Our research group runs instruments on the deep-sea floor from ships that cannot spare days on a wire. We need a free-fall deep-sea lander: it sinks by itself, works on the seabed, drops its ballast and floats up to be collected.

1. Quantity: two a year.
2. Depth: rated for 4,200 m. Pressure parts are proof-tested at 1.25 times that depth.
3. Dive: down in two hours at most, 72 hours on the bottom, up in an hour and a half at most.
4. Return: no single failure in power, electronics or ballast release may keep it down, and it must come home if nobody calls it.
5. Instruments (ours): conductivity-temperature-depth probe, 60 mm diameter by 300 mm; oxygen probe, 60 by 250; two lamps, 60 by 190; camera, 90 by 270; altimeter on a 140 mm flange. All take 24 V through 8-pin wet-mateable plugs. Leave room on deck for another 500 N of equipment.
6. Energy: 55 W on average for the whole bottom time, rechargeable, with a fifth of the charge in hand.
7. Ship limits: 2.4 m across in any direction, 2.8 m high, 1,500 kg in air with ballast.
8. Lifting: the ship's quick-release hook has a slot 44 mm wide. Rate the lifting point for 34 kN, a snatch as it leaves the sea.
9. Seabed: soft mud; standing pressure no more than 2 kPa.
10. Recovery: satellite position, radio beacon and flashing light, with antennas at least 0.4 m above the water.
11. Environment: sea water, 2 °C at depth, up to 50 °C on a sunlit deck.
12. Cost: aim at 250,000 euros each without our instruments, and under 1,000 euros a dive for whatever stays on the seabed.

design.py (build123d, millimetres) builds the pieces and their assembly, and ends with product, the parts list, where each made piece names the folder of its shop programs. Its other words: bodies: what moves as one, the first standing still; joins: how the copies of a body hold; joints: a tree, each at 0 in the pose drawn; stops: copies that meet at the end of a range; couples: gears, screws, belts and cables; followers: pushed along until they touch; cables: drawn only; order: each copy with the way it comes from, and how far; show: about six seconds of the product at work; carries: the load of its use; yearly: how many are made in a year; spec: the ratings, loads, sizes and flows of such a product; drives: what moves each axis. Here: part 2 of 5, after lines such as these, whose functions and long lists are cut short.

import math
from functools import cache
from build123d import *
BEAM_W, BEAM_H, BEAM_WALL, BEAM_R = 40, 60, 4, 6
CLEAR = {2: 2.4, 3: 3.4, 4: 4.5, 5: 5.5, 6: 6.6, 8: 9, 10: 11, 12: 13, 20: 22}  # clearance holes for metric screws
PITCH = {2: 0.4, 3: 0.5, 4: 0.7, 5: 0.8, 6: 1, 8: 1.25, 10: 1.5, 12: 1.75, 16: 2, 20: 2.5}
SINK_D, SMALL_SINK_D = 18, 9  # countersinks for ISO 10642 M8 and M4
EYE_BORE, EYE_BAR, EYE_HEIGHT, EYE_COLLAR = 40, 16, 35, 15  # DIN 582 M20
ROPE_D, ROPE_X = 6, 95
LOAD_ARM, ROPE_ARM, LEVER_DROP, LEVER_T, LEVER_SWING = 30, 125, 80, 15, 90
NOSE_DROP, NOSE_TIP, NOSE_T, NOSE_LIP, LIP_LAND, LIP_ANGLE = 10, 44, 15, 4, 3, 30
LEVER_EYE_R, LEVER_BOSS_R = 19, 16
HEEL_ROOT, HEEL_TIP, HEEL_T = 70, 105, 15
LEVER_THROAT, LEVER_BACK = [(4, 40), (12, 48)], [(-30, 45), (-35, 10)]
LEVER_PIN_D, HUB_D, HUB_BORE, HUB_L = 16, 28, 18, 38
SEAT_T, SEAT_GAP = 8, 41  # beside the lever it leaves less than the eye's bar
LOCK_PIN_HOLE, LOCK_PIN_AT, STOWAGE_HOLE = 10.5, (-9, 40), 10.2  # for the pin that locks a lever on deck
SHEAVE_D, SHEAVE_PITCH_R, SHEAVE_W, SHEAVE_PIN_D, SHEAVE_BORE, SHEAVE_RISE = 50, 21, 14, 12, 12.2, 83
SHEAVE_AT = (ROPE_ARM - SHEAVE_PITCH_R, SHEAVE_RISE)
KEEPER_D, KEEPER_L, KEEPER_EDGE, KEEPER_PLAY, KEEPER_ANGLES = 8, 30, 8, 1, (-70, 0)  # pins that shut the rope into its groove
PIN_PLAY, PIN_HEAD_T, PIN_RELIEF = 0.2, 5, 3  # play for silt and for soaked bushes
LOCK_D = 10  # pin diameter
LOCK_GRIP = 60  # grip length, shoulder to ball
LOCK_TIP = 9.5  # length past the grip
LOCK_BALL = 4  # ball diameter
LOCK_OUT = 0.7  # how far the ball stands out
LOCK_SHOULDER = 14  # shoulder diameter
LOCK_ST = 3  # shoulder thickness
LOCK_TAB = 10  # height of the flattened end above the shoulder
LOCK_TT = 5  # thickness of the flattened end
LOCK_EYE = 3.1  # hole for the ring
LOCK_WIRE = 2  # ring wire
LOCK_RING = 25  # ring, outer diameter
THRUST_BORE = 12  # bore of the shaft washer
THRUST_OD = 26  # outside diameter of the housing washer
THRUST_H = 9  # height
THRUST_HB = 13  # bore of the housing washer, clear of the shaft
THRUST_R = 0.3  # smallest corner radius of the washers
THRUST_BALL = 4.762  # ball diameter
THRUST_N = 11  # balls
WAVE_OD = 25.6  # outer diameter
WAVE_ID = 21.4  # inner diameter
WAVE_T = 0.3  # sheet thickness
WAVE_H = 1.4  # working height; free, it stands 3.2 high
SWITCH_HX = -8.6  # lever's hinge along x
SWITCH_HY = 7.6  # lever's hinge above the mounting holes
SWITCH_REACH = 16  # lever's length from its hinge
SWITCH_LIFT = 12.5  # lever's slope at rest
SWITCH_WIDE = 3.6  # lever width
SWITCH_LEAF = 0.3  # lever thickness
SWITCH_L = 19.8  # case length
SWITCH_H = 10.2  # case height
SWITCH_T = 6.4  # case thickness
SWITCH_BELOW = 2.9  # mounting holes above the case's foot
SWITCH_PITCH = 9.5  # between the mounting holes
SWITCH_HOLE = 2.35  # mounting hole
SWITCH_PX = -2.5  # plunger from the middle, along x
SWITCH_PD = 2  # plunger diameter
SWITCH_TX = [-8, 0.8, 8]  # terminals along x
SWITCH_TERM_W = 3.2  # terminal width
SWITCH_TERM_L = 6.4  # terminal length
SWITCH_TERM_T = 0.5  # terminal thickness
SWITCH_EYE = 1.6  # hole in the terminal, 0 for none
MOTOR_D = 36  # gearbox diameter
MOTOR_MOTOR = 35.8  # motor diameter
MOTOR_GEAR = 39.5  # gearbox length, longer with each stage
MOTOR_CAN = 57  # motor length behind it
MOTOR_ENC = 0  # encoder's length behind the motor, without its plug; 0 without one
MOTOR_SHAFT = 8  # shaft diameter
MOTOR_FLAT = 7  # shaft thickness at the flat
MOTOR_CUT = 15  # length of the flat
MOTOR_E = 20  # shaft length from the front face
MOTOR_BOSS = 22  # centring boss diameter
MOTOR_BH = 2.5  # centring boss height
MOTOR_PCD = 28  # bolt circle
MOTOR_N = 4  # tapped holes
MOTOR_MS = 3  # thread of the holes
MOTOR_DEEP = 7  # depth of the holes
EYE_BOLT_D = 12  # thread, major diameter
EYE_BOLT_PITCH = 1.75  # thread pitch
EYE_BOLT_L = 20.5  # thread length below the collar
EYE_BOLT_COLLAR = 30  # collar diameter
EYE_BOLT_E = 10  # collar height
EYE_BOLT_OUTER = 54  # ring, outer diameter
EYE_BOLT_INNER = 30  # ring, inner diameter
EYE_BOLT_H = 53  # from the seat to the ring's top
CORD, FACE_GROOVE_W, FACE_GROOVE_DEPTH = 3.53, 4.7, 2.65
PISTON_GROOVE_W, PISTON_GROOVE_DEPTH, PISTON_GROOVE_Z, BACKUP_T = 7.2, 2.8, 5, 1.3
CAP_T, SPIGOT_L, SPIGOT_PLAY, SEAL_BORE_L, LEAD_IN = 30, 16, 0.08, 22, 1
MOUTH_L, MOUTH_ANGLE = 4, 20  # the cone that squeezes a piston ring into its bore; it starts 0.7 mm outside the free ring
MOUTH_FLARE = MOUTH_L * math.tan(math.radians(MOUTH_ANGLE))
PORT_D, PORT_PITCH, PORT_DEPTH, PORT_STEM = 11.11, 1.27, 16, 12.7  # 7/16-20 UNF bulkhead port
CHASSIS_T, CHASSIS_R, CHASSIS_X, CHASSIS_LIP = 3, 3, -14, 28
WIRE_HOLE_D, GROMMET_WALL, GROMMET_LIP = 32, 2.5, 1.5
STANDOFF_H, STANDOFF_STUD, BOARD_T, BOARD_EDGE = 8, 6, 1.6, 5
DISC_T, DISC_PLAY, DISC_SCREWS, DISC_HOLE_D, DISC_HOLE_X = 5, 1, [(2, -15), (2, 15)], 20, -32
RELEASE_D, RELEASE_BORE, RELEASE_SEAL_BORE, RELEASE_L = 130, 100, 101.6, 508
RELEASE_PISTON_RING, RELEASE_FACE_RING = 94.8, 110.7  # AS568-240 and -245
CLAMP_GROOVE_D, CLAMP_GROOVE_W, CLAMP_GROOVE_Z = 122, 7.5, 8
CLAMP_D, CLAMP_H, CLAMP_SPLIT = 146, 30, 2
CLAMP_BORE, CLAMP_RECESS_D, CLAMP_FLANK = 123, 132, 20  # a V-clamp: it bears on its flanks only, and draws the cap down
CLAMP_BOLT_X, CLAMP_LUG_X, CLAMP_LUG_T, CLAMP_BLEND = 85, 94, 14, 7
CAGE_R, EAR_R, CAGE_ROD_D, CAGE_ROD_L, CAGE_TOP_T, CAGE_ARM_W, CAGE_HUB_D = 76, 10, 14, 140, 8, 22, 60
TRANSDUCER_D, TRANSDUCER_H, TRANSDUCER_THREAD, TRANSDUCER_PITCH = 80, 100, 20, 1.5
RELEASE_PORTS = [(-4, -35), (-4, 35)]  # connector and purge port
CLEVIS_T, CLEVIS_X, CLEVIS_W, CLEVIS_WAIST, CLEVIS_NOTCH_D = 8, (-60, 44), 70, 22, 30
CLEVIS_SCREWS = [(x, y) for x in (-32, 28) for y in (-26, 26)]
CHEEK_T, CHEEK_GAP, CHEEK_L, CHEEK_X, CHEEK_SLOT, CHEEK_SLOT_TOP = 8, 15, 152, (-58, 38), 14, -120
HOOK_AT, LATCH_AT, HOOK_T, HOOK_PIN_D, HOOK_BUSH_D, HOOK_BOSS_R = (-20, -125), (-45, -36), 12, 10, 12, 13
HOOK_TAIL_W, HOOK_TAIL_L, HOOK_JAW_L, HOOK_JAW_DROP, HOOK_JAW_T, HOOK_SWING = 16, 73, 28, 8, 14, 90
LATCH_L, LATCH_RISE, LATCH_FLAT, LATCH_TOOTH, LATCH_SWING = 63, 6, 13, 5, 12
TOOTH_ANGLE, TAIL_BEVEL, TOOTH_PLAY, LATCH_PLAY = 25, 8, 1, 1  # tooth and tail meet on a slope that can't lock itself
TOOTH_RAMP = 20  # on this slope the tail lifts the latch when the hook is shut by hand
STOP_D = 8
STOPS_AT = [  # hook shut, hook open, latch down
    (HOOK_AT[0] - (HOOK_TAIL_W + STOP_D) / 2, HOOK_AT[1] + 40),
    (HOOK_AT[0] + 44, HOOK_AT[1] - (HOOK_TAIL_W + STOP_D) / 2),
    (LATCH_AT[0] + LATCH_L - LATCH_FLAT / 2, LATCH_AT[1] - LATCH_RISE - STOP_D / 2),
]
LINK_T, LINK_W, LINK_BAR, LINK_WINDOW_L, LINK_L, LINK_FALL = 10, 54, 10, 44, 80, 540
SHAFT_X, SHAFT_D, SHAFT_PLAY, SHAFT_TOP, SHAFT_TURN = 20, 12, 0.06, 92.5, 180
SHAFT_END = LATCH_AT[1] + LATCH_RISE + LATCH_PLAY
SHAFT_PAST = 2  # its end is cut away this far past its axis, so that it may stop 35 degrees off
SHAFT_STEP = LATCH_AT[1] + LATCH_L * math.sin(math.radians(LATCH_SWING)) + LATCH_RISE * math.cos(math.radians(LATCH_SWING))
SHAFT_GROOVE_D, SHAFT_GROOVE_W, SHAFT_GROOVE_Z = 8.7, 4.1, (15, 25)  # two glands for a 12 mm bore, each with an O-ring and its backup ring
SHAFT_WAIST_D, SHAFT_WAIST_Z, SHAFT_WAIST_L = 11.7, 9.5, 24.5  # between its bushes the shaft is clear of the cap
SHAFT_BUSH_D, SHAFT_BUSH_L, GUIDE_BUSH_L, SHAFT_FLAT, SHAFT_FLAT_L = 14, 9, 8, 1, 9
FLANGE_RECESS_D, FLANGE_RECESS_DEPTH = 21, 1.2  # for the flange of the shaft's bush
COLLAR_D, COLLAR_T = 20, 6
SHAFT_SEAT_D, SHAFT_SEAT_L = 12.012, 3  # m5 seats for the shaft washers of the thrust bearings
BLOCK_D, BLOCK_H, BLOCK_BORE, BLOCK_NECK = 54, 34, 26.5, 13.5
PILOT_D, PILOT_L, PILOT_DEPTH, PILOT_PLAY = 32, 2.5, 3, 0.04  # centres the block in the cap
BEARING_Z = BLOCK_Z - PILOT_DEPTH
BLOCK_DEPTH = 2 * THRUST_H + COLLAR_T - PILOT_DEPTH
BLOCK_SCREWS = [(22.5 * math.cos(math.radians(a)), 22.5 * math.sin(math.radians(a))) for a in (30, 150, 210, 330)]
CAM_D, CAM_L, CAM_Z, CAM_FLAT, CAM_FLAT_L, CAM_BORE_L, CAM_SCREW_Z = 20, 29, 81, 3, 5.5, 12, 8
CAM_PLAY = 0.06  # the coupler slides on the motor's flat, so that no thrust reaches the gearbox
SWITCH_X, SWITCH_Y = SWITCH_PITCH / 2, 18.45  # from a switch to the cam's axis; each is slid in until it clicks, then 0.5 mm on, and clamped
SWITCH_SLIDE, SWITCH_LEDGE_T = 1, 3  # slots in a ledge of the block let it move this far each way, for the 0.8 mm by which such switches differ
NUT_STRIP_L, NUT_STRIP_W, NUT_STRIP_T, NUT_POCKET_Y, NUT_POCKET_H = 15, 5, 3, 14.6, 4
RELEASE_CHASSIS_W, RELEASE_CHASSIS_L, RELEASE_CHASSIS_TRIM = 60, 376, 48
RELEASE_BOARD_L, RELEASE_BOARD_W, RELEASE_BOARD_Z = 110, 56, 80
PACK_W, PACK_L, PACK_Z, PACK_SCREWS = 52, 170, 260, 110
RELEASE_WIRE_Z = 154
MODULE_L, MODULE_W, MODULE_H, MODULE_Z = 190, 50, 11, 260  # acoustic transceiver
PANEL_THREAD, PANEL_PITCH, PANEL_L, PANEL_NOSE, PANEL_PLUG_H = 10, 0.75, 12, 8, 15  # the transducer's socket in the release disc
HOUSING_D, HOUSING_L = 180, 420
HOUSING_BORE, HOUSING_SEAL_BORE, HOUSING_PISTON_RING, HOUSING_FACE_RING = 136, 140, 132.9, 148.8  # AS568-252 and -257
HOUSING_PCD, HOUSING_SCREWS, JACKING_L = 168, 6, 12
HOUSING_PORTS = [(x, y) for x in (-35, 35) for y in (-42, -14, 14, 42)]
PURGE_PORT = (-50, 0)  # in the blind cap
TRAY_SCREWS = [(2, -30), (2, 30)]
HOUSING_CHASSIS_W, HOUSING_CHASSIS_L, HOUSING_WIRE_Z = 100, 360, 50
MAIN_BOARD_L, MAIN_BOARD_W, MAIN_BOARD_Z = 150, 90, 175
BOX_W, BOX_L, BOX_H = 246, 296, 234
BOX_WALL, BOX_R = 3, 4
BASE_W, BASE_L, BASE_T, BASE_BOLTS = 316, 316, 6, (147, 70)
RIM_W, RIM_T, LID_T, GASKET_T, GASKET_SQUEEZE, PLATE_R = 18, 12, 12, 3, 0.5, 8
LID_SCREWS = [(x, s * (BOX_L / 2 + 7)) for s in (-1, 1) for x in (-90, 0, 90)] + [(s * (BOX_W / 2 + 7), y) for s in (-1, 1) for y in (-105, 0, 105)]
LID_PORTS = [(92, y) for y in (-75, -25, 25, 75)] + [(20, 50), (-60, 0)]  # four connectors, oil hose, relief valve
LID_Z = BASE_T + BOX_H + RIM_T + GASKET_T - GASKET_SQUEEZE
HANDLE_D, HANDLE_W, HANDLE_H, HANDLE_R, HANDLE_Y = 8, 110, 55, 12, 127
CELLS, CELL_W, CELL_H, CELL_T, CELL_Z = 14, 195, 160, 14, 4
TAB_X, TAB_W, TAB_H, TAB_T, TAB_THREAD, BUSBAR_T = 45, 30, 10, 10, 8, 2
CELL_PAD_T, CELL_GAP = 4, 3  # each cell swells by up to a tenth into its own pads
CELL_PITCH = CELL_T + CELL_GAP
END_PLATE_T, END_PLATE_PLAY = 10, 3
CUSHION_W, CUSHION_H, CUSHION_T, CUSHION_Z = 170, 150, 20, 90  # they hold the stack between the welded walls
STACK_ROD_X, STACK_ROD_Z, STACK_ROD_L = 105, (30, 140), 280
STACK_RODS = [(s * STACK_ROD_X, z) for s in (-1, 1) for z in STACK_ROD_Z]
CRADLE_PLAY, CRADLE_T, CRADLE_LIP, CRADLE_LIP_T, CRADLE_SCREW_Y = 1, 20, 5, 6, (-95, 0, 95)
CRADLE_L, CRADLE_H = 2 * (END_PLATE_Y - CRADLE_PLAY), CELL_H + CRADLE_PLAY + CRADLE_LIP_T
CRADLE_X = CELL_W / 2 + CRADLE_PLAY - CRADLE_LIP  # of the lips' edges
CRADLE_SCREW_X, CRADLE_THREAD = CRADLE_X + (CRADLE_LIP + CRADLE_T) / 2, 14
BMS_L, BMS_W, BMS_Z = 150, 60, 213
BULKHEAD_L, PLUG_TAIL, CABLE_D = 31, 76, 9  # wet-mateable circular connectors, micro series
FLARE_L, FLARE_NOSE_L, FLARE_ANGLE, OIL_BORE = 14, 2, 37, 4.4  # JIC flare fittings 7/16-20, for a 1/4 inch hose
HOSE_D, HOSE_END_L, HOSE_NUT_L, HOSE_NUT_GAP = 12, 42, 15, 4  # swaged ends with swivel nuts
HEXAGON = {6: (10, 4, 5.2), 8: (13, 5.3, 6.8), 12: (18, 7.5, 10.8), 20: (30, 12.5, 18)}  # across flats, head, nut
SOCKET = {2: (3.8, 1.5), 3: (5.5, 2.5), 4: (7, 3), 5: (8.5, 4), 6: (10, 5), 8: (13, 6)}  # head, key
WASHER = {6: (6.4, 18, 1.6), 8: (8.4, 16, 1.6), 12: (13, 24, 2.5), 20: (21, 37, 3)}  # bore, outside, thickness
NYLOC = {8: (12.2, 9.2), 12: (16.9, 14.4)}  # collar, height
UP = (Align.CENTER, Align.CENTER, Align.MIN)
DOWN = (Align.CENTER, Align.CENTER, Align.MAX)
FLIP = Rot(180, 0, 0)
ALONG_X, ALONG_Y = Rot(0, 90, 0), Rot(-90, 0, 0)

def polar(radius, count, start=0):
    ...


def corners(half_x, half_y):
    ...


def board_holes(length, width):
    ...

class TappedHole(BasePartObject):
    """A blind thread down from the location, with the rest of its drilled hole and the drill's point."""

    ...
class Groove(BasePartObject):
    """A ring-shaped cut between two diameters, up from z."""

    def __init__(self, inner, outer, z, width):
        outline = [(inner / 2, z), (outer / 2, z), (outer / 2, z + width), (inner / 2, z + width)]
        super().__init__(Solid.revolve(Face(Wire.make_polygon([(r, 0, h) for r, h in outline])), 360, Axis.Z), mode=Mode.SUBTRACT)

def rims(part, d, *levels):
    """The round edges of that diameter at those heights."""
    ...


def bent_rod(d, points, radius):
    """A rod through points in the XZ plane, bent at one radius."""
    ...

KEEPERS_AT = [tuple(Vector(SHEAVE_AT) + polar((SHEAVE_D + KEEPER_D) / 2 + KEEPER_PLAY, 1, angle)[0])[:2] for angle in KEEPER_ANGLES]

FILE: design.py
def make_ballast_lever():
    """Its nose lies just under the pin, so that the ballast turns it until the eye slides over the lip."""
    x, y = SHEAVE_AT
    ramp = NOSE_TIP - LIP_LAND - NOSE_LIP / math.tan(math.radians(LIP_ANGLE))
    heel, under = -BEAM_W / 2, -NOSE_DROP - NOSE_T
    with BuildPart() as lever:
        with BuildSketch() as outline:
            Polygon(*KEEPERS_AT, SHEAVE_AT, align=None)
            offset(amount=KEEPER_EDGE)
            Polygon(
                (-HEEL_ROOT, heel), (-HEEL_TIP, heel), (-HEEL_TIP, heel - HEEL_T),  # heel: lies flat against the beam's side when open
                (-HEEL_ROOT / 2, heel - HEEL_T), (0, under), (NOSE_TIP, under),  # nose, under the eye
                (NOSE_TIP, NOSE_LIP - NOSE_DROP), (NOSE_TIP - LIP_LAND, NOSE_LIP - NOSE_DROP), (ramp, -NOSE_DROP),  # lip
                (0, -NOSE_DROP), *LEVER_THROAT,
                (x, y - LEVER_BOSS_R), (x, y + LEVER_BOSS_R),
                (BEAM_W, LEVER_DROP), (4, LEVER_DROP),  # back: meets the beam when shut
                *LEVER_BACK,
                align=None,
            )
            Circle(LEVER_EYE_R)
            fillet([v for v in outline.vertices() if abs(math.hypot(v.X, v.Y) - LEVER_EYE_R) < 1e-3 and v.X > 0], 3)
            with Locations(SHEAVE_AT):
                Circle(LEVER_BOSS_R)
        extrude(amount=LEVER_T / 2, both=True)
        Hole((HUB_D + 0.4) / 2)
        with Locations(SHEAVE_AT):
            Hole(8.5 / 2)
        with Locations(*KEEPERS_AT):
            Hole((KEEPER_D + 0.2) / 2)
        with Locations(LOCK_PIN_AT):
            Hole(LOCK_PIN_HOLE / 2)
    return lever.part


def make_rope_keeper():
    with BuildPart() as pin:
        Cylinder(KEEPER_D / 2, KEEPER_L, align=UP)
    return pin.part


def make_lever_hub():
    with BuildPart() as hub:
        Cylinder(HUB_D / 2, HUB_L)
        Hole(HUB_BORE / 2)
        chamfer(hub.edges().filter_by(GeomType.CIRCLE), 0.5)
    return hub.part


PINS = {  # shank, its length, thread, its length
    "Lever pin": (LEVER_PIN_D, SEAT_GAP + 2 * SEAT_T + 0.2, 12, 20),
    "Sheave pin": (SHEAVE_PIN_D, SHEAVE_W + 0.5, 8, 28),
    "Hook pin": (HOOK_PIN_D, CHEEK_GAP + 2 * CHEEK_T + 0.2, 8, 14),
}


def pin_head_d(name):
    return PINS[name][0] + 6


def pin_relief_d(name):
    return round(PINS[name][2] - 1.4 * PITCH[PINS[name][2]], 1)


def make_pin(name):
    """A shouldered pin: its head bears on z = 0, and has two flats for a spanner."""
    d, length, thread, threaded = PINS[name]
    with BuildPart() as pin:
        Cylinder(pin_head_d(name) / 2, PIN_HEAD_T, align=UP)
        Cylinder((d - PIN_PLAY) / 2, length, align=DOWN)
        Cylinder(thread / 2, length + threaded, align=DOWN)
        chamfer(rims(pin, thread, -length - threaded), 1)
        chamfer(rims(pin, d - PIN_PLAY, -length), 0.3)
        Groove(pin_relief_d(name), thread + 1, -length - PIN_RELIEF, PIN_RELIEF)
        Box(d + 3, 2 * d, 4 * (length + threaded), mode=Mode.INTERSECT)
    return pin.part


def make_lever_pin():
    return make_pin("Lever pin")


def make_sheave_pin():
    return make_pin("Sheave pin")


def make_hook_pin():
    return make_pin("Hook pin")


SHEAVE_GROOVE_R = ROPE_D / 2 + 1


def make_sheave():
    floor = SHEAVE_PITCH_R - ROPE_D / 2
    with BuildPart() as sheave:
        Cylinder(SHEAVE_D / 2, SHEAVE_W)
        Hole(SHEAVE_BORE / 2)
        chamfer(sheave.edges().filter_by(GeomType.CIRCLE), 0.5)
        with BuildSketch(Plane.XZ):
            with Locations((floor + SHEAVE_D / 4, 0)):
                SlotOverall(SHEAVE_D / 2, 2 * SHEAVE_GROOVE_R)
        revolve(axis=Axis.Z, mode=Mode.SUBTRACT)
    return sheave.part


# ======== Pressure housings


def pressure_tube(outside, bore, seal_bore, length):
    with BuildPart() as tube:
        Cylinder(outside / 2, length, align=UP)
        Hole(bore / 2)
        with Locations(FLIP, Pos(0, 0, length)):
            CounterSinkHole(seal_bore / 2, seal_bore / 2 + MOUTH_FLARE, SEAL_BORE_L, 2 * MOUTH_ANGLE)
        chamfer(rims(tube, outside, 0, length), 0.5)
    return tube.part


def end_cap(outside, seal_bore, face_ring):
    """Flange under z = 0, spigot above it; a face ring, and a piston ring with its backup rings."""
    with BuildPart() as cap:
        Cylinder(outside / 2, CAP_T, align=DOWN)
        Cylinder((seal_bore - SPIGOT_PLAY) / 2, SPIGOT_L, align=UP)
        chamfer(rims(cap, seal_bore - SPIGOT_PLAY, SPIGOT_L) + rims(cap, outside, -CAP_T), LEAD_IN)
        chamfer(rims(cap, outside, 0), 0.5)
        Groove(seal_bore - 2 * PISTON_GROOVE_DEPTH, outside, PISTON_GROOVE_Z, PISTON_GROOVE_W)
        Groove(face_ring, face_ring + 2 * FACE_GROOVE_W, -FACE_GROOVE_DEPTH, FACE_GROOVE_DEPTH)
    return cap.part


def collar_t(d):
    """How thick the collar of a release's tube or cap is at that diameter."""
    return CLAMP_GROOVE_Z + (RELEASE_D - d) / 2 * math.tan(math.radians(CLAMP_FLANK))


def clamp_groove():
    """The room behind a collar whose joint face is z = 0."""
    back = CLAMP_GROOVE_Z + CLAMP_GROOVE_W
    return turned(*[(d / 2, collar_t(d)) for d in (CLAMP_GROOVE_D, CLAMP_D)], (CLAMP_D / 2, back), (CLAMP_GROOVE_D / 2, back))


def release_cap():
    with BuildPart() as cap:
        add(end_cap(RELEASE_D, RELEASE_SEAL_BORE, RELEASE_FACE_RING))
        with Locations(FLIP):
            add(clamp_groove(), mode=Mode.SUBTRACT)
    return cap.part


def make_release_tube():
    with BuildPart() as tube:
        add(pressure_tube(RELEASE_D, RELEASE_BORE, RELEASE_SEAL_BORE, RELEASE_L))
        with Locations(Pos(), Pos(0, 0, RELEASE_L) * FLIP):
            add(clamp_groove(), mode=Mode.SUBTRACT)
    return tube.part


def make_drive_cap():
    floor = SPIGOT_L - PILOT_DEPTH - WAVE_H
    with BuildPart() as cap:
        add(release_cap())
        with Locations((SHAFT_X, 0, SPIGOT_L)):
            Hole(SHAFT_D / 2)
            Hole(SHAFT_BUSH_D / 2, PILOT_DEPTH + WAVE_H + GUIDE_BUSH_L)
            Hole(BLOCK_BORE / 2, PILOT_DEPTH + WAVE_H)  # seat of the wave washer
            Hole(PILOT_D / 2, PILOT_DEPTH)
        chamfer(rims(cap, PILOT_D, SPIGOT_L) + rims(cap, SHAFT_BUSH_D, floor) + rims(cap, SHAFT_D, floor - GUIDE_BUSH_L), 0.5)
        with Locations((SHAFT_X, 0, -CAP_T)):
            Hole(SHAFT_BUSH_D / 2, FLANGE_RECESS_DEPTH + SHAFT_BUSH_L)
            Hole(FLANGE_RECESS_D / 2, FLANGE_RECESS_DEPTH)
        chamfer(rims(cap, SHAFT_BUSH_D, FLANGE_RECESS_DEPTH - CAP_T), 0.5)
        with Locations(*[Pos(x, y, -CAP_T) * FLIP for x, y in RELEASE_PORTS]):
            TappedHole(PORT_D, PORT_DEPTH, PORT_PITCH, drilled=CAP_T + SPIGOT_L + 1)
        with Locations(*[Pos(x, y, -CAP_T) * FLIP for x, y in CLEVIS_SCREWS]):
            TappedHole(6, 10)
        with Locations(*[(SHAFT_X + x, y, SPIGOT_L) for x, y in BLOCK_SCREWS]):
            TappedHole(4, 11)
    return cap.part


def make_transducer_cap():
    with BuildPart() as cap:
        add(release_cap())
        with Locations(Pos(0, 0, -CAP_T) * FLIP):
            TappedHole(TRANSDUCER_THREAD, 24, TRANSDUCER_PITCH, drilled=CAP_T + SPIGOT_L + 1)
    return cap.part


def make_cap_clamp():
    with BuildPart() as clamp:
        with BuildSketch() as outline:
            Circle(CLAMP_D / 2)
            Rectangle(2 * CLAMP_LUG_X, CLAMP_SPLIT + 2 * CLAMP_LUG_T)
            with PolarLocations(CAGE_R, 4, 45):
                Circle(EAR_R)
            fillet([v for v in outline.vertices() if abs(math.hypot(v.X, v.Y) - CLAMP_D / 2) < 1e-3 and abs(v.Y) > 2 * CLAMP_LUG_T], CLAMP_BLEND)
            fillet([v for v in outline.vertices() if abs(math.hypot(v.X, v.Y) - CLAMP_D / 2) < 1e-3 and abs(abs(v.Y) - CLAMP_SPLIT / 2 - CLAMP_LUG_T) < 1e-3], CLAMP_BLEND)
            Circle(CLAMP_BORE / 2, mode=Mode.SUBTRACT)
            split(bisect_by=Plane.ZX.offset(CLAMP_SPLIT / 2))
        extrude(amount=CLAMP_H / 2, both=True)
        with BuildSketch(Plane.XZ):
            flank = [(d / 2, collar_t(d)) for d in (CLAMP_GROOVE_D, CLAMP_RECESS_D)]
            Polygon(*[(r, -z) for r, z in flank], *flank[::-1], align=None)
        revolve(axis=Axis.Z, mode=Mode.SUBTRACT)  # takes the collars of tube and cap
        with Locations(*polar(CAGE_R, 4, 45)[:2]):
            Hole(CLEAR[8] / 2)
        for x, d in ((-CLAMP_BOLT_X, CLEAR[8]), (CLAMP_BOLT_X, 8)):  # the other half's bolt screws into the second
            with Locations(Pos(x, 0, 0) * ALONG_Y):
                Hole(d / 2, 2 * CLAMP_LUG_T)
    return clamp.part


def make_cage_rod():
    with BuildPart() as rod:
        Cylinder(CAGE_ROD_D / 2, CAGE_ROD_L, align=UP)
        chamfer(rims(rod, CAGE_ROD_D, 0, CAGE_ROD_L), 0.5)
        with Locations(FLIP, Pos(0, 0, CAGE_ROD_L)):
            TappedHole(8, 15)
    return rod.part


def make_cage_top():
    with BuildPart() as top:
        with BuildSketch():
            Circle(CAGE_HUB_D / 2)
            for turn in (45, 135):
                SlotCenterToCenter(2 * CAGE_R, CAGE_ARM_W, rotation=turn)
        extrude(amount=CAGE_TOP_T)
        with PolarLocations(CAGE_R, 4, 45):
            Hole(CLEAR[8] / 2)
        Hole(CLEAR[12] / 2)  # for the eye
    return top.part


def make_clevis_base():
    with BuildPart() as base:
        with BuildSketch():
            with Locations((sum(CLEVIS_X) / 2, 0)):
                RectangleRounded(CLEVIS_X[1] - CLEVIS_X[0], CLEVIS_W, PLATE_R)
            Circle(RELEASE_D / 2 - 2, mode=Mode.INTERSECT)
            with Locations(*[(x, math.copysign(CLEVIS_WAIST + CLEVIS_NOTCH_D / 2, y)) for x, y in RELEASE_PORTS]):
                Circle(CLEVIS_NOTCH_D / 2, mode=Mode.SUBTRACT)  # round the connector and the purge plug
        extrude(amount=CLEVIS_T)
        with Locations((SHAFT_X, 0)):
            Hole((SHAFT_D + 3) / 2)  # its rim keeps the shaft's bush in
        with Locations(*CLEVIS_SCREWS):
            Hole(CLEAR[6] / 2)
    return base.part


def make_clevis_cheek():
    left, right = CHEEK_X
    waist = HOOK_AT[0] - HOOK_BOSS_R - 5
    with BuildPart() as cheek:
        with BuildSketch() as outline:
            Polygon((left, -CLEVIS_T), (left, 2 * LATCH_AT[1] + 20), (waist, -CHEEK_L), (right, -CHEEK_L), (right, -CLEVIS_T), align=None)
            fillet(outline.vertices().group_by(Axis.Y)[0], PLATE_R)
            with Locations((0, CHEEK_SLOT_TOP)):
                RectangleRounded(CHEEK_SLOT, CHEEK_L, 2, align=(Align.CENTER, Align.MAX), mode=Mode.SUBTRACT)  # takes the link
        extrude(amount=CHEEK_T)
        with Locations(HOOK_AT, LATCH_AT):
            Hole((HOOK_PIN_D + 0.2) / 2)
        with Locations(*STOPS_AT):
            Hole((STOP_D + 0.2) / 2)
    return cheek.part


def make_stop_pin():
    with BuildPart() as pin:
        Cylinder(STOP_D / 2, CHEEK_GAP + 2 * CHEEK_T)
    return pin.part


TOOTH_SLOPE = math.tan(math.radians(TOOTH_ANGLE))


def make_release_hook():
    half = HOOK_TAIL_W / 2
    with BuildPart() as hook:
        with BuildSketch():
            Circle(HOOK_BOSS_R)
            Polygon((-half, 0), (half, 0), (half, HOOK_TAIL_L - TAIL_BEVEL), (half - TAIL_BEVEL * TOOTH_SLOPE, HOOK_TAIL_L), (-half, HOOK_TAIL_L), align=None)  # tail, held by the latch
            Polygon((-half, -HOOK_JAW_DROP), (0, -HOOK_JAW_DROP - HOOK_JAW_T), (HOOK_JAW_L - half, -HOOK_JAW_DROP - HOOK_JAW_T), (HOOK_JAW_L, -HOOK_JAW_DROP - HOOK_JAW_T / 2), (HOOK_JAW_L, -HOOK_JAW_DROP), align=None)  # jaw
        extrude(amount=HOOK_T / 2, both=True)
        Hole(HOOK_BUSH_D / 2)
        chamfer(rims(hook, HOOK_BUSH_D, -HOOK_T / 2, HOOK_T / 2), 0.4)
    return hook.part


def make_release_latch():
    tail_top = HOOK_AT[1] + HOOK_TAIL_L - LATCH_AT[1]
    tail_corner = HOOK_AT[0] + HOOK_TAIL_W / 2 - TAIL_BEVEL * TOOTH_SLOPE - LATCH_AT[0]
    root, tip = [(tail_corner + TOOTH_PLAY + (tail_top - y) * TOOTH_SLOPE, y) for y in (-HOOK_BOSS_R, tail_top - LATCH_TOOTH)]
    heel, flat = tip[0] + LATCH_TOOTH, LATCH_L - LATCH_FLAT
    with BuildPart() as latch:
        with BuildSketch():
            Circle(HOOK_BOSS_R)
            Polygon(
                (0, -HOOK_BOSS_R), root, tip, (heel, tip[1]),  # tooth, before the hook's tail
                (flat, tip[1] + (flat - heel) * math.tan(math.radians(TOOTH_RAMP))),  # ramp
                (flat, -LATCH_RISE), (LATCH_L, -LATCH_RISE),  # flat, on the stop pin
                (LATCH_L, LATCH_RISE), (0, LATCH_RISE),  # back, under the shaft
                align=None,
            )
        extrude(amount=HOOK_T / 2, both=True)
        Hole(HOOK_BUSH_D / 2)
        chamfer(rims(latch, HOOK_BUSH_D, -HOOK_T / 2, HOOK_T / 2), 0.4)
    return latch.part


LINK_BOLT_DROP = LINK_L - LINK_BAR - 13


def make_release_link():
    """It hangs on the hook at y = 0."""
    with BuildPart() as link:
        with BuildSketch() as outline:
            Polygon((-LINK_W / 2, LINK_BAR), (-LINK_W / 2, -LINK_WINDOW_L), (-LINK_BAR, LINK_BAR - LINK_L), (LINK_BAR, LINK_BAR - LINK_L), (LINK_W / 2, -LINK_WINDOW_L), (LINK_W / 2, LINK_BAR), align=None)
            fillet(outline.vertices(), PLATE_R)
            RectangleRounded(LINK_W - 2 * LINK_BAR, LINK_WINDOW_L - 2, PLATE_R, align=(Align.CENTER, Align.MAX), mode=Mode.SUBTRACT)
        extrude(amount=LINK_T / 2, both=True)
        with Locations((0, -LINK_BOLT_DROP)):
            Hole(CLEAR[8] / 2)
    return link.part


def make_release_shaft():
    d = SHAFT_D - SHAFT_PLAY
    with BuildPart() as shaft:
        with Locations((0, 0, SHAFT_END)):
            Cylinder(d / 2, SHAFT_TOP - SHAFT_END, align=UP)
        with Locations((0, 0, BEARING_Z + THRUST_H)):
            Cylinder(COLLAR_D / 2, COLLAR_T, align=UP)  # between the thrust bearings
            with Locations((0, 0, COLLAR_T / 2)):
                Cylinder(SHAFT_SEAT_D / 2, COLLAR_T + 2 * SHAFT_SEAT_L)
        chamfer(rims(shaft, d, SHAFT_END, SHAFT_TOP), 0.5)
        Groove(SHAFT_WAIST_D, COLLAR_D, SHAFT_WAIST_Z, SHAFT_WAIST_L)
        for z in SHAFT_GROOVE_Z:
            Groove(SHAFT_GROOVE_D, COLLAR_D, z, SHAFT_GROOVE_W)
        with Locations((-SHAFT_PAST, 0, SHAFT_STEP)):
            Box(SHAFT_D, SHAFT_D, COLLAR_D, align=(Align.MIN, Align.CENTER, Align.MAX), mode=Mode.SUBTRACT)  # lets the latch pass
        with Locations((SHAFT_D / 2 - SHAFT_FLAT, 0, SHAFT_TOP - SHAFT_FLAT_L)):
            Box(SHAFT_D, SHAFT_D, COLLAR_D, align=(Align.MIN, Align.CENTER, Align.MIN), mode=Mode.SUBTRACT)  # flat for the set screw
    return shaft.part


SWITCH_SCREWS = [(s * (SWITCH_X + x), s * SWITCH_Y) for s in (1, -1) for x in (-SWITCH_PITCH / 2, SWITCH_PITCH / 2)]


def make_bearing_block():
    with BuildPart() as block:
        Cylinder(BLOCK_D / 2, BLOCK_H, align=UP)
        Cylinder((PILOT_D - PILOT_PLAY) / 2, PILOT_L, align=DOWN)
        Hole(BLOCK_NECK / 2)
        Hole(BLOCK_BORE / 2, BLOCK_DEPTH)
        chamfer(rims(block, BLOCK_D, 0, BLOCK_H) + rims(block, PILOT_D - PILOT_PLAY, -PILOT_L) + rims(block, BLOCK_BORE, -PILOT_L), 0.5)
        with Locations(*BLOCK_SCREWS):
            Hole(CLEAR[4] / 2)
        with Locations(*[Rot(0, 0, turn) * Pos(0, NUT_POCKET_Y, BLOCK_H - SWITCH_LEDGE_T) for turn in (0, 180)]):
            Box(BLOCK_D, BLOCK_D, NUT_POCKET_H, align=(Align.CENTER, Align.MIN, Align.MAX), mode=Mode.SUBTRACT)  # for the nut strips
        with BuildSketch(Plane.XY.offset(BLOCK_H)):
            with Locations(*SWITCH_SCREWS):
                SlotCenterToCenter(2 * SWITCH_SLIDE, CLEAR[2], rotation=90)
        extrude(amount=-SWITCH_LEDGE_T, mode=Mode.SUBTRACT)
    return block.part


def make_nut_strip():
    with BuildPart() as strip:
        Box(NUT_STRIP_L, NUT_STRIP_W, NUT_STRIP_T, align=DOWN)
        with GridLocations(SWITCH_PITCH, 0, 2, 1):
            Hole(2 / 2)  # M2
    return strip.part


def motor_bore():
    """A round hole with one flat, as the motor's shaft has."""
    with BuildSketch() as bore:
        Circle((MOTOR_SHAFT + CAM_PLAY) / 2)
        split(bisect_by=Plane.YZ.offset(MOTOR_FLAT - (MOTOR_SHAFT - CAM_PLAY) / 2), keep=Keep.BOTTOM)
    return bore.sketch


def make_cam_coupler():
    with BuildPart() as cam:
        Cylinder(CAM_D / 2, CAM_L, align=UP)
        Hole(SHAFT_D / 2, CAM_BORE_L)
        chamfer(rims(cam, CAM_D, 0, CAM_L) + rims(cam, SHAFT_D, 0), 0.5)
        extrude(motor_bore(), amount=CAM_L, mode=Mode.SUBTRACT)
        with Locations((0, CAM_D / 2 - CAM_FLAT, 0)):
            Box(CAM_D, CAM_D, CAM_FLAT_L, align=(Align.CENTER, Align.MIN, Align.MIN), mode=Mode.SUBTRACT)  # lets a switch go
        with Locations(Pos(0, 0, CAM_SCREW_Z) * ALONG_X):
            Cylinder(4 / 2, CAM_D, align=UP, mode=Mode.SUBTRACT)  # M4
    return cam.part

def channel(width, length, foot):
    """A chassis: its foot on z = 0, its web up the housing, and a lip at the top."""
    back = CHASSIS_X - CHASSIS_T
    with BuildPart() as chassis:
        with BuildSketch(Plane.XZ) as profile:
            Polygon((foot, 0), (foot, CHASSIS_T), (CHASSIS_X, CHASSIS_T), (CHASSIS_X, length - CHASSIS_T), (CHASSIS_X + CHASSIS_LIP, length - CHASSIS_T), (CHASSIS_X + CHASSIS_LIP, length), (back, length), (back, 0), align=None)
            fillet(profile.vertices().group_by(Axis.X)[1], CHASSIS_R)
            fillet(profile.vertices().group_by(Axis.X)[0], CHASSIS_R + CHASSIS_T)
        extrude(amount=width / 2, both=True)
        with Locations(*[(x, y, length) for x, y in DISC_SCREWS]):
            Hole(3 / 2, 2 * CHASSIS_T)  # M3
    return chassis.part


def in_web(points):
    """Places on the back of a chassis's web, from (y, z); their z points away from it."""
    return [Pos(CHASSIS_X - CHASSIS_T, y, z) * Rot(0, -90, 0) for y, z in points]


RELEASE_STANDOFFS = [(y, RELEASE_BOARD_Z + z) for z, y in board_holes(RELEASE_BOARD_L, RELEASE_BOARD_W)]
MODULE_STANDOFFS = [(y, MODULE_Z + z) for z, y in board_holes(MODULE_L, MODULE_W)]
HOUSING_STANDOFFS = [(y, MAIN_BOARD_Z + z) for z, y in board_holes(MAIN_BOARD_L, MAIN_BOARD_W)]
PACK_HOLES = [(0, PACK_Z + s * PACK_SCREWS / 2) for s in (-1, 1)]
MOTOR_SCREWS = [(SHAFT_X + x, y) for x, y in polar(MOTOR_PCD / 2, 4, 45)]


def make_release_chassis():
    with BuildPart() as chassis:
        add(channel(RELEASE_CHASSIS_W, RELEASE_CHASSIS_L, RELEASE_BORE / 2))
        Cylinder(RELEASE_CHASSIS_TRIM, RELEASE_CHASSIS_L, align=UP, mode=Mode.INTERSECT)
        with Locations((SHAFT_X, 0)):
            Hole(MOTOR_BOSS / 2, 2 * CHASSIS_T)  # centres the gear motor
            with Locations(*BLOCK_SCREWS):
                Hole(CLEAR[4] / 2, 2 * CHASSIS_T)
        with Locations(*MOTOR_SCREWS):
            Hole(CLEAR[3] / 2, 2 * CHASSIS_T)
        for d, points in ((3, RELEASE_STANDOFFS + MODULE_STANDOFFS), (CLEAR[4], PACK_HOLES), (WIRE_HOLE_D, [(0, RELEASE_WIRE_Z)])):
            with Locations(*in_web(points)):
                Hole(d / 2, 2 * CHASSIS_T)
    return chassis.part


def make_housing_chassis():
    with BuildPart() as chassis:
        add(channel(HOUSING_CHASSIS_W, HOUSING_CHASSIS_L, CHASSIS_X + CHASSIS_LIP))
        with Locations(*TRAY_SCREWS):
            Hole(CLEAR[5] / 2, 2 * CHASSIS_T)
        for d, points in ((3, HOUSING_STANDOFFS), (CLEAR[4], PACK_HOLES), (WIRE_HOLE_D, [(0, HOUSING_WIRE_Z)])):
            with Locations(*in_web(points)):
                Hole(d / 2, 2 * CHASSIS_T)
    return chassis.part


def steady_disc(bore, hole):
    """It centres the free end of a chassis in its tube."""
    with BuildPart() as disc:
        Cylinder((bore - DISC_PLAY) / 2, DISC_T, align=UP)
        with Locations(*DISC_SCREWS):
            Hole(CLEAR[3] / 2)
        with Locations((DISC_HOLE_X, 0)):
            Hole(hole / 2)
    return disc.part


def make_release_disc():
    return steady_disc(RELEASE_BORE, PANEL_THREAD)  # M10 x 0.75


def make_housing_disc():
    return steady_disc(HOUSING_BORE, DISC_HOLE_D)


def circuit_board(length, width):
    with BuildPart() as board:
        with BuildSketch():
            Rectangle(length, width)
            with Locations(*board_holes(length, width)):
                Circle(3.2 / 2, mode=Mode.SUBTRACT)
        extrude(amount=BOARD_T)
    return board.part


def make_release_board():
    return circuit_board(RELEASE_BOARD_L, RELEASE_BOARD_W)


def make_controller_board():
    return circuit_board(MAIN_BOARD_L, MAIN_BOARD_W)


def make_battery_board():
    return circuit_board(BMS_L, BMS_W)


HOUSING_HOLES, JACKING_HOLES = polar(HOUSING_PCD / 2, HOUSING_SCREWS), polar(HOUSING_PCD / 2, 2, 90)


def make_housing_tube():
    with BuildPart() as tube:
        add(pressure_tube(HOUSING_D, HOUSING_BORE, HOUSING_SEAL_BORE, HOUSING_L))
        with Locations(*[Pos(x, y, 0) * FLIP for x, y in HOUSING_HOLES], *[Pos(x, y, HOUSING_L) for x, y in HOUSING_HOLES]):
            TappedHole(6, 12)
    return tube.part


def housing_cap(ports):
    with BuildPart() as cap:
        add(end_cap(HOUSING_D, HOUSING_SEAL_BORE, HOUSING_FACE_RING))
        with Locations(*HOUSING_HOLES):
            Hole(CLEAR[6] / 2)
        with Locations(*[(x, y, -CAP_T) for x, y in JACKING_HOLES]):
            Hole(6 / 2)  # M6: here two of its screws push the cap off, outside the face ring
            Hole(CLEAR[6] / 2, CAP_T - JACKING_L)
        with Locations(*[Pos(x, y, -CAP_T) * FLIP for x, y in ports]):
            TappedHole(PORT_D, PORT_DEPTH, PORT_PITCH, drilled=CAP_T + SPIGOT_L + 1)
    return cap.part


def make_blind_cap():
    return housing_cap([PURGE_PORT])


def make_connector_cap():
    with BuildPart() as cap:
        add(housing_cap(HOUSING_PORTS))
        with Locations(*[(x, y, SPIGOT_L) for x, y in TRAY_SCREWS]):
            TappedHole(5, 11)
    return cap.part


# ======== Battery


def make_battery_base():
    with BuildPart() as base:
        with BuildSketch():
            RectangleRounded(BASE_W, BASE_L, PLATE_R)
            with Locations(*corners(*BASE_BOLTS)):
                Circle(CLEAR[8] / 2, mode=Mode.SUBTRACT)
        extrude(amount=BASE_T)
    return base.part


def make_battery_wall():
    with BuildPart() as wall:
        with BuildSketch():
            RectangleRounded(BOX_W, BOX_L, BOX_R + BOX_WALL)
            RectangleRounded(BOX_W - 2 * BOX_WALL, BOX_L - 2 * BOX_WALL, BOX_R, mode=Mode.SUBTRACT)
            split(bisect_by=Plane.XZ)
        extrude(amount=BOX_H)
    return wall.part


def lid_plate(thickness, screw_hole, opening):
    with BuildPart() as plate:
        with BuildSketch():
            RectangleRounded(BOX_W - 2 * BOX_WALL + 2 * RIM_W, BOX_L - 2 * BOX_WALL + 2 * RIM_W, PLATE_R)
            if opening:
                RectangleRounded(BOX_W - 2 * BOX_WALL, BOX_L - 2 * BOX_WALL, BOX_R, mode=Mode.SUBTRACT)
        extrude(amount=thickness)
        with Locations(*LID_SCREWS):
            Hole(screw_hole / 2)
    return plate.part


def make_battery_rim():
    return lid_plate(RIM_T, 5, opening=True)


def make_battery_gasket():
    return lid_plate(GASKET_T, CLEAR[5], opening=True)


def make_battery_lid():
    with BuildPart() as lid:
        add(lid_plate(LID_T, CLEAR[5], opening=False))
        with Locations(*LID_PORTS):
            Hole(PORT_D / 2)
    return lid.part


def make_battery_handle():
    return bent_rod(HANDLE_D, [(-HANDLE_W / 2, 0), (-HANDLE_W / 2, HANDLE_H), (HANDLE_W / 2, HANDLE_H), (HANDLE_W / 2, 0)], HANDLE_R)


BMS_STANDOFFS = [(x, BMS_Z + z) for x, z in board_holes(BMS_L, BMS_W)]


def make_end_plate():
    with BuildPart() as plate:
        with BuildSketch():
            RectangleRounded(BOX_W - 2 * BOX_WALL - 2 * END_PLATE_PLAY, LID_Z - BASE_T - END_PLATE_PLAY, PLATE_R, align=(Align.CENTER, Align.MIN))
        extrude(amount=END_PLATE_T)
        with Locations(*STACK_RODS):
            Hole(CLEAR[6] / 2)
        with Locations(*BMS_STANDOFFS):
            Hole(3 / 2)  # M3
    return plate.part


CRADLE_SCREWS = [(s * CRADLE_SCREW_X, y) for s in (-1, 1) for y in CRADLE_SCREW_Y]


def make_cradle_floor():
    with BuildPart() as floor:
        Box(2 * (CRADLE_X + CRADLE_T), CRADLE_L, CELL_Z, align=UP)
        with Locations(*[Pos(x, y, 0) * FLIP for x, y in CRADLE_SCREWS]):
            CounterSinkHole(CLEAR[4] / 2, SMALL_SINK_D / 2, counter_sink_angle=90)
    return floor.part


def make_cradle_side():
    """It stands on z = 0; x is measured from the middle of the cells."""
    with BuildPart() as side:
        with BuildSketch(Plane.XZ):
            with Locations((CRADLE_X, 0)):
                Rectangle(CRADLE_T, CRADLE_H, align=Align.MIN)
                Rectangle(CRADLE_LIP, CRADLE_H - CRADLE_LIP_T, align=Align.MIN, mode=Mode.SUBTRACT)  # takes the cells' edges
            with Locations(*[(STACK_ROD_X - CLEAR[6] / 2, z - CELL_Z) for z in STACK_ROD_Z]):
                Rectangle(CRADLE_T, CLEAR[6], align=(Align.MIN, Align.CENTER), mode=Mode.SUBTRACT)  # grooves for the rods
        extrude(amount=CRADLE_L / 2, both=True)
        with Locations(*[Pos(CRADLE_SCREW_X, y, 0) * FLIP for y in CRADLE_SCREW_Y]):
            TappedHole(4, CRADLE_THREAD)
    return side.part


def make_cell_pad(width=CELL_W, height=CELL_H, thickness=CELL_PAD_T):
    with BuildPart() as pad:
        with BuildSketch():
            RectangleRounded(width, height, 3)
        extrude(amount=thickness / 2, both=True)
    return pad.part


def make_stack_cushion():
    return make_cell_pad(CUSHION_W, CUSHION_H, CUSHION_T)


def make_busbar(tabs=4):
    with BuildPart() as bar:
        with BuildSketch():
            RectangleRounded(TAB_W, tabs * CELL_PITCH - 4, 2)
        extrude(amount=BUSBAR_T)
        with GridLocations(0, CELL_PITCH, 1, tabs):
            Hole(CLEAR[4] / 2)
    return bar.part


def make_end_busbar():
    return make_busbar(2)


# ======== Standard parts and bought units


def turned(*outline):
    """A round body from its half outline (radius, z)."""
    with BuildPart() as body:
        with BuildSketch(Plane.XZ):
            Polygon(*outline, align=None)
        revolve(axis=Axis.Z)
    return body.part


def ring(bore, outside, height):
    return turned((bore / 2, 0), (outside / 2, 0), (outside / 2, height), (bore / 2, height))


def hexagon(flats, height, z=0):
    with BuildPart() as prism:
        with BuildSketch(Plane.XY.offset(z)):
            RegularPolygon(flats / 2, 6, major_radius=False)
        extrude(amount=height)
    return prism.part


@cache
def make_hex_bolt(d, length):
    with BuildPart() as bolt:
        add(hexagon(*HEXAGON[d][:2]))
        Cylinder(d / 2, length, align=DOWN)
        chamfer(rims(bolt, d, -length), 0.6)
    return bolt.part


@cache
def make_cap_screw(d, length):
    with BuildPart() as screw:
        Cylinder(SOCKET[d][0] / 2, d, align=UP)
        Cylinder(d / 2, length, align=DOWN)
        chamfer(rims(screw, d, -length) + rims(screw, SOCKET[d][0], d), d / 10)
        add(hexagon(SOCKET[d][1], d, 0.45 * d), mode=Mode.SUBTRACT)
    return screw.part


@cache
def make_countersunk_screw(d, length):
    with BuildPart() as screw:
        add(turned((0, 0), (1.12 * d, 0), (d / 2, -0.62 * d), (d / 2, 0.1 * d - length), (0.4 * d, -length), (0, -length)))
        add(hexagon(0.625 * d, d, -0.44 * d), mode=Mode.SUBTRACT)
    return screw.part


def make_set_screw(length):
    with BuildPart() as screw:
        add(turned((0, 0), (2, 0), (2, 0.5 - length), (1.5, -length), (0, -length)))
        add(hexagon(2, 3, -2.3), mode=Mode.SUBTRACT)
    return screw.part


@cache
def make_nut(d, locking=False):
    with BuildPart() as nut:
        add(hexagon(HEXAGON[d][0], HEXAGON[d][2]))
        if locking:
            Cylinder(NYLOC[d][0] / 2, NYLOC[d][1], align=UP)
        Hole(d / 2)
    return nut.part


@cache
def make_washer(d):
    return ring(*WASHER[d])


def make_threaded_rod(d, length):
    return turned((0, 0), (d / 2, 0), (d / 2, 0.6 - length), (d / 2 - 0.6, -length), (0, -length))


def make_o_ring(bore, cord=CORD):
    with BuildPart() as seal:
        Torus((bore + cord) / 2, cord / 2)
    return seal.part


def make_bush(bore, outside, flange, length):
    return turned((bore / 2, 1), (flange / 2, 1), (flange / 2, 0), (outside / 2, 0), (outside / 2, 1.5 - length), (outside / 2 - 0.3, 1 - length), (bore / 2, 1 - length))


def make_standoff():
    with BuildPart() as standoff:
        add(hexagon(5.5, STANDOFF_H))
        Cylinder(1.5, STANDOFF_STUD, align=DOWN)
        with Locations((0, 0, STANDOFF_H)):
            Hole(1.5, 6)
    return standoff.part


def make_grommet():
    """Its upper lip lies on z = 0."""
    groove, under = WIRE_HOLE_D / 2, -CHASSIS_T
    bore, lip = groove - GROMMET_WALL, groove + GROMMET_LIP
    return turned((bore, GROMMET_LIP), (lip, GROMMET_LIP), (lip, 0), (groove, 0), (groove, under), (lip, under), (lip, under - GROMMET_LIP), (bore, under - GROMMET_LIP))


def make_eye_nut():
    """A forged eye on its collar; the eye lies in the XZ plane."""
    with BuildPart() as nut:
        with Locations((0, 0, EYE_HEIGHT)):
            Torus((EYE_BORE + EYE_BAR) / 2, EYE_BAR / 2, rotation=(90, 0, 0))
        Cylinder(EYE_BORE / 2, 2 * EYE_HEIGHT, align=DOWN, mode=Mode.SUBTRACT)
        Cylinder(EYE_BORE / 2, EYE_COLLAR, align=UP)
        Cylinder(10, 2 * (EYE_COLLAR + 5), mode=Mode.SUBTRACT)
    return nut.part


def make_lock_pin():
    with BuildPart() as pin:
        Cylinder(LOCK_D / 2, LOCK_ST + LOCK_TAB, align=UP)
        fillet(pin.edges().sort_by(Axis.Z)[-1], 0.8)
        with Locations((LOCK_TT / 2 + LOCK_D, 0, LOCK_ST), (-LOCK_TT / 2 - LOCK_D, 0, LOCK_ST)):  # flats at the end
            Box(2 * LOCK_D, 2 * LOCK_D, LOCK_TAB, align=UP, mode=Mode.SUBTRACT)
        with Locations(Pos(0, 0, LOCK_ST + LOCK_TAB - LOCK_EYE / 2 - 1.5) * ALONG_X):
            Cylinder(LOCK_EYE / 2, 2 * LOCK_D, mode=Mode.SUBTRACT)
        Cylinder(LOCK_SHOULDER / 2, LOCK_ST, align=UP)
        chamfer(pin.edges().filter_by(GeomType.CIRCLE).group_by(SortBy.RADIUS)[-1], 0.3)
        Cylinder(LOCK_D / 2, LOCK_GRIP + LOCK_TIP, align=DOWN)
        chamfer(pin.edges().sort_by(Axis.Z)[0], 0.15 * LOCK_D)
        with Locations((LOCK_D / 2 + LOCK_OUT - LOCK_BALL / 2, 0, -LOCK_GRIP - LOCK_BALL / 2)):
            Sphere(LOCK_BALL / 2)
    return pin.part


def make_lock_ring():
    with BuildPart() as loop:
        with Locations((0, 0, LOCK_ST + LOCK_TAB - LOCK_EYE / 2 - 1.5 + (LOCK_RING - LOCK_WIRE) / 2)):
            Torus((LOCK_RING - LOCK_WIRE) / 2, LOCK_WIRE / 2, rotation=(90, 0, 0))
    return loop.part


def thrust_helper(bore, outside):
    with BuildPart() as washer:
        Cylinder(outside / 2, (THRUST_H - 0.55 * THRUST_BALL) / 2, align=(Align.CENTER, Align.CENTER, Align.MIN))
        Cylinder(bore / 2, THRUST_H, mode=Mode.SUBTRACT)
        fillet(washer.edges().filter_by(GeomType.CIRCLE).group_by(Axis.Z)[0], THRUST_R)
        with Locations((0, 0, THRUST_H / 2 + 0.02 * THRUST_BALL - 0.02)):
            Torus((THRUST_BORE + THRUST_OD) / 4, 0.52 * THRUST_BALL, mode=Mode.SUBTRACT)  # the groove that the balls run in
    return washer.part


def make_thrust_housing_washer():
    return thrust_helper(THRUST_HB, THRUST_OD)


def make_thrust_balls():
    with BuildPart() as balls:
        Cylinder((THRUST_BORE + THRUST_OD) / 4 + 0.58 * THRUST_BALL, 0.35 * THRUST_BALL)  # the cage
        Cylinder((THRUST_BORE + THRUST_OD) / 4 - 0.58 * THRUST_BALL, THRUST_H, mode=Mode.SUBTRACT)
        with PolarLocations((THRUST_BORE + THRUST_OD) / 4, THRUST_N):
            Sphere(THRUST_BALL / 2)
    return Pos(0, 0, THRUST_H / 2) * balls.part


def make_thrust_shaft_washer():
    return Location((0, 0, THRUST_H), (180, 0, 0)) * thrust_helper(THRUST_BORE, THRUST_OD - 0.2)


def wave_edge(d):
    rise = (WAVE_H - WAVE_T) / 2
    return Edge.make_spline([(x, y, rise + rise * math.cos(3 * math.atan2(y, x))) for x, y in polar(d / 2, 36)], periodic=True)


def make_wave_washer():
    with BuildPart() as washer:
        extrude(Face.make_surface_from_curves(wave_edge(WAVE_ID), wave_edge(WAVE_OD)), amount=WAVE_T, dir=(0, 0, 1))
    return washer.part


SWITCH_HINGE = Pos(SWITCH_HX, SWITCH_HY, SWITCH_T / 2)


def make_switch_case():
    top = SWITCH_H - SWITCH_BELOW
    with BuildPart() as case:
        with Locations((0, top - SWITCH_H / 2, SWITCH_T / 2)):
            Box(SWITCH_L, SWITCH_H, SWITCH_T)
        chamfer(case.edges().filter_by(Axis.Z), 0.4)
        with Locations((-SWITCH_PITCH / 2, 0, SWITCH_T / 2), (SWITCH_PITCH / 2, 0, SWITCH_T / 2)):
            Cylinder(SWITCH_HOLE / 2, SWITCH_T, mode=Mode.SUBTRACT)
        with Locations((SWITCH_PX, top - 1.4, SWITCH_T / 2)):
            Box(SWITCH_PD + 0.9, 2.8, SWITCH_PD + 0.1, mode=Mode.SUBTRACT)  # the plunger's guide
        with Locations(SWITCH_HINGE):
            Cylinder(0.65, SWITCH_WIDE + 0.2, mode=Mode.SUBTRACT)  # groove for the lever's hinge
        with BuildSketch(Plane.XY.offset(SWITCH_T - 1.2)):
            with Locations((0, top - SWITCH_H / 2)):
                Rectangle(SWITCH_L, SWITCH_H)
                Rectangle(SWITCH_L - 0.4, SWITCH_H - 0.4, mode=Mode.SUBTRACT)
        extrude(amount=0.15, mode=Mode.SUBTRACT)  # joint of case and cover
    return case.part


def make_switch_lever():
    under = (SWITCH_PX - SWITCH_HX) * math.tan(math.radians(SWITCH_LIFT)) + SWITCH_HY  # the lever's height over the plunger
    foot = SWITCH_H - SWITCH_BELOW - 1
    with BuildPart() as lever:
        with Locations(SWITCH_HINGE * Rot(0, 0, SWITCH_LIFT)):
            Cylinder(0.6, SWITCH_WIDE)  # rolled end, the hinge
            with Locations((SWITCH_REACH / 2, 0, 0)):
                Box(SWITCH_REACH, SWITCH_LEAF, SWITCH_WIDE)
        with Locations(Location((SWITCH_PX, (under - 0.1 + foot) / 2, SWITCH_T / 2), (90, 0, 0))):
            Cylinder(SWITCH_PD / 2, under - 0.1 - foot)  # the plunger, which follows the lever
    return lever.part


def make_switch_terminals():
    with BuildPart() as tabs:
        with Locations(*[(x, -SWITCH_BELOW - SWITCH_TERM_L / 2, SWITCH_T / 2) for x in SWITCH_TX]):
            Box(SWITCH_TERM_T, SWITCH_TERM_L, SWITCH_TERM_W)
        if SWITCH_EYE:
            with Locations(*[Location((x, -SWITCH_BELOW - SWITCH_TERM_L + 2.2, SWITCH_T / 2), (0, 90, 0)) for x in SWITCH_TX]):
                Cylinder(SWITCH_EYE / 2, 2, mode=Mode.SUBTRACT)
    return tabs.part


def make_motor_gearbox():
    with BuildPart() as box:
        with Locations((0, 0, -MOTOR_GEAR / 2)):
            Cylinder(MOTOR_D / 2, MOTOR_GEAR)
        chamfer(box.edges(), 0.4)
        with BuildSketch(Plane.XY.offset(-MOTOR_DEEP - 1), Plane.XY.offset(2 - MOTOR_GEAR)):
            Circle(MOTOR_D / 2)
            Circle(MOTOR_D / 2 - 0.4, mode=Mode.SUBTRACT)
        extrude(amount=0.5, mode=Mode.SUBTRACT)  # joints of front cover, ring gear and motor flange
        with Locations((0, 0, MOTOR_BH / 2)):
            Cylinder(MOTOR_BOSS / 2, MOTOR_BH)
        with PolarLocations(MOTOR_PCD / 2, MOTOR_N, 45):
            Cylinder(MOTOR_MS / 2, 2 * MOTOR_DEEP, mode=Mode.SUBTRACT)
        Cylinder(MOTOR_SHAFT / 2 + 0.1, 2 * MOTOR_DEEP, mode=Mode.SUBTRACT)
    return box.part


def make_motor_motor():
    end = -MOTOR_GEAR - MOTOR_CAN
    with BuildPart() as motor:
        with Locations((0, 0, end + MOTOR_CAN / 2)):
            Cylinder(MOTOR_MOTOR / 2, MOTOR_CAN)
        fillet(motor.edges().group_by(Axis.Z)[0], MOTOR_MOTOR * 0.03)
        with Locations((0, 0, end + MOTOR_CAN * 0.45)):
            Cylinder(MOTOR_MOTOR / 2 + 0.08, MOTOR_CAN * 0.6)  # flux ring rolled round the can
        if MOTOR_ENC:
            with Locations((0, 0, end - MOTOR_ENC / 2)):
                Cylinder(MOTOR_MOTOR * 0.45, MOTOR_ENC)  # encoder under its cap
            with Locations((0, -MOTOR_MOTOR * 0.2, end - MOTOR_ENC - 2)):
                Box(15, 5, 5)  # six-way plug
            with Locations((0, -MOTOR_MOTOR * 0.2, end - MOTOR_ENC - 3)):
                Box(13, 3.6, 4, mode=Mode.SUBTRACT)
        else:
            with Locations((0, 0, end - 1)):
                Cylinder(MOTOR_MOTOR * 0.16, 2)  # rear bearing
            with Locations((MOTOR_MOTOR * 0.33, 0, end - 2.5), (-MOTOR_MOTOR * 0.33, 0, end - 2.5)):
                Box(0.5, MOTOR_MOTOR * 0.09, 7)  # terminals
    return motor.part


def make_motor_shaft():
    with BuildPart() as shaft:
        with Locations((0, 0, (MOTOR_E - MOTOR_DEEP) / 2)):
            Cylinder(MOTOR_SHAFT / 2, MOTOR_E + MOTOR_DEEP)
        chamfer(shaft.edges().group_by(Axis.Z)[-1], 0.4)
        with Locations((MOTOR_FLAT, 0, MOTOR_E - MOTOR_CUT / 2)):
            Box(MOTOR_SHAFT, MOTOR_SHAFT, MOTOR_CUT, mode=Mode.SUBTRACT)  # the flat
    return shaft.part


def make_eye_bolt():
    wire = (EYE_BOLT_OUTER - EYE_BOLT_INNER) / 2
    middle = EYE_BOLT_H - EYE_BOLT_OUTER / 2
    with BuildPart() as bolt:
        Cylinder(EYE_BOLT_D / 2, EYE_BOLT_L, align=(Align.CENTER, Align.CENTER, Align.MAX))
        chamfer(bolt.faces().sort_by(Axis.Z)[0].edges(), EYE_BOLT_PITCH * 0.6)
        # the collar rises as a cone into the ring
        Cylinder(EYE_BOLT_COLLAR / 2, 0.45 * EYE_BOLT_E, align=(Align.CENTER, Align.CENTER, Align.MIN))
        with Locations((0, 0, 0.45 * EYE_BOLT_E)):
            Cone(0.49 * EYE_BOLT_COLLAR, 0.28 * wire, 0.55 * EYE_BOLT_E, align=(Align.CENTER, Align.CENTER, Align.MIN))
        with Locations(Location((0, 0, middle), (90, 0, 0))):
            Torus(EYE_BOLT_OUTER / 2 - wire / 2, wire / 2)
    return bolt.part


def make_release_pack():
    with BuildPart() as pack:
        with BuildSketch():
            RectangleRounded(PACK_W, PACK_W, 12)
        extrude(amount=PACK_L / 2, both=True)
        with Locations(*[Pos(-PACK_W / 2, 0, s * PACK_SCREWS / 2) * ALONG_X for s in (-1, 1)]):
            Hole(2, 9)  # M4 inserts
    return pack.part


def make_transducer():
    with BuildPart() as transducer:
        Cylinder(TRANSDUCER_D / 2, TRANSDUCER_H, align=UP)
        fillet(rims(transducer, TRANSDUCER_D, TRANSDUCER_H), 16)
        Cylinder(TRANSDUCER_THREAD / 2, 20, align=DOWN)
    return transducer.part


def make_transceiver():
    with BuildPart() as module:
        add(circuit_board(MODULE_L, MODULE_W))
        with Locations((0, 0, BOARD_T)):
            Box(MODULE_L - 24, MODULE_W - 6, MODULE_H, align=UP)  # screening can
    return module.part


def make_panel_socket():
    return turned((0, -PANEL_L), (PANEL_THREAD / 2, -PANEL_L), (PANEL_THREAD / 2, 0), (7, 0), (7, 2), (4, 2), (4, PANEL_NOSE), (0, PANEL_NOSE))


def make_panel_plug():
    """A low angled plug, whose lead leaves along y."""
    with BuildPart() as plug:
        add(turned((4, 2), (6, 2), (6, PANEL_PLUG_H), (0, PANEL_PLUG_H), (0, PANEL_NOSE), (4, PANEL_NOSE)))
        with Locations(Pos(0, 0, PANEL_PLUG_H - 3.5) * ALONG_Y):
            Cylinder(3, PANEL_PLUG_H, align=UP)
    return plug.part


def port_fitting(*outline):
    """Something that screws into a 7/16-20 port by its hexagon, on an O-ring of its own."""
    with BuildPart() as fitting:
        add(hexagon(19, 6))
        Cylinder(PORT_D / 2, PORT_STEM, align=DOWN)
        if outline:
            add(turned((0, 6), *outline))
    return fitting.part


def make_bulkhead():
    return port_fitting((8, 6), (8, BULKHEAD_L), (0, BULKHEAD_L))


def make_port_plug():
    return port_fitting()


def make_pressure_sensor():
    return port_fitting((9, 6), (9, 40), (5, 44), (0, 44))


def make_relief_valve():
    return port_fitting((8, 6), (8, 22), (9.5, 22), (9.5, 30), (0, 30))


FLARE_TIP, HOSE_NUT_Z = 6 + FLARE_L, 6 + HOSE_NUT_GAP  # over the face of the nipple's port


def flare(nose):
    """Half outline of a JIC fitting's end: from its thread over that much of its sealing cone to the axis."""
    return (PORT_D / 2, FLARE_TIP - nose), (OIL_BORE / 2 + nose * math.tan(math.radians(FLARE_ANGLE)), FLARE_TIP - nose), (OIL_BORE / 2, FLARE_TIP), (0, FLARE_TIP)


def make_hose_nipple():
    with BuildPart() as nipple:
        add(port_fitting((PORT_D / 2, 6), *flare(FLARE_NOSE_L)))
        Hole(OIL_BORE / 2)
    return nipple.part


def make_hose_end():
    """A swivel nut, and a ferrule that is swaged on the hose; its origin is that of the nipple on which it seats."""
    tail = HOSE_NUT_Z + HOSE_END_L
    with BuildPart() as end:
        add(hexagon(14.3, HOSE_NUT_L, HOSE_NUT_Z))
        add(turned((0, HOSE_NUT_Z), (5, HOSE_NUT_Z), (5, tail - 24), (7.5, tail - 23), (7.5, tail), (0, tail)))
        add(turned((0, 0), (PORT_D / 2, 0), *flare(FLARE_NOSE_L / 2)), mode=Mode.SUBTRACT)
        Hole(OIL_BORE / 2)
    return end.part


def make_plug():
    """A cable's keyed plug in its red locking sleeve; it stands on the tip of a bulkhead connector."""
    return turned((0, 0), (8, 0), (8, -16), (12, -16), (12, 20), (10, 26), (7, 26), (6, PLUG_TAIL - BULKHEAD_L), (0, PLUG_TAIL - BULKHEAD_L))
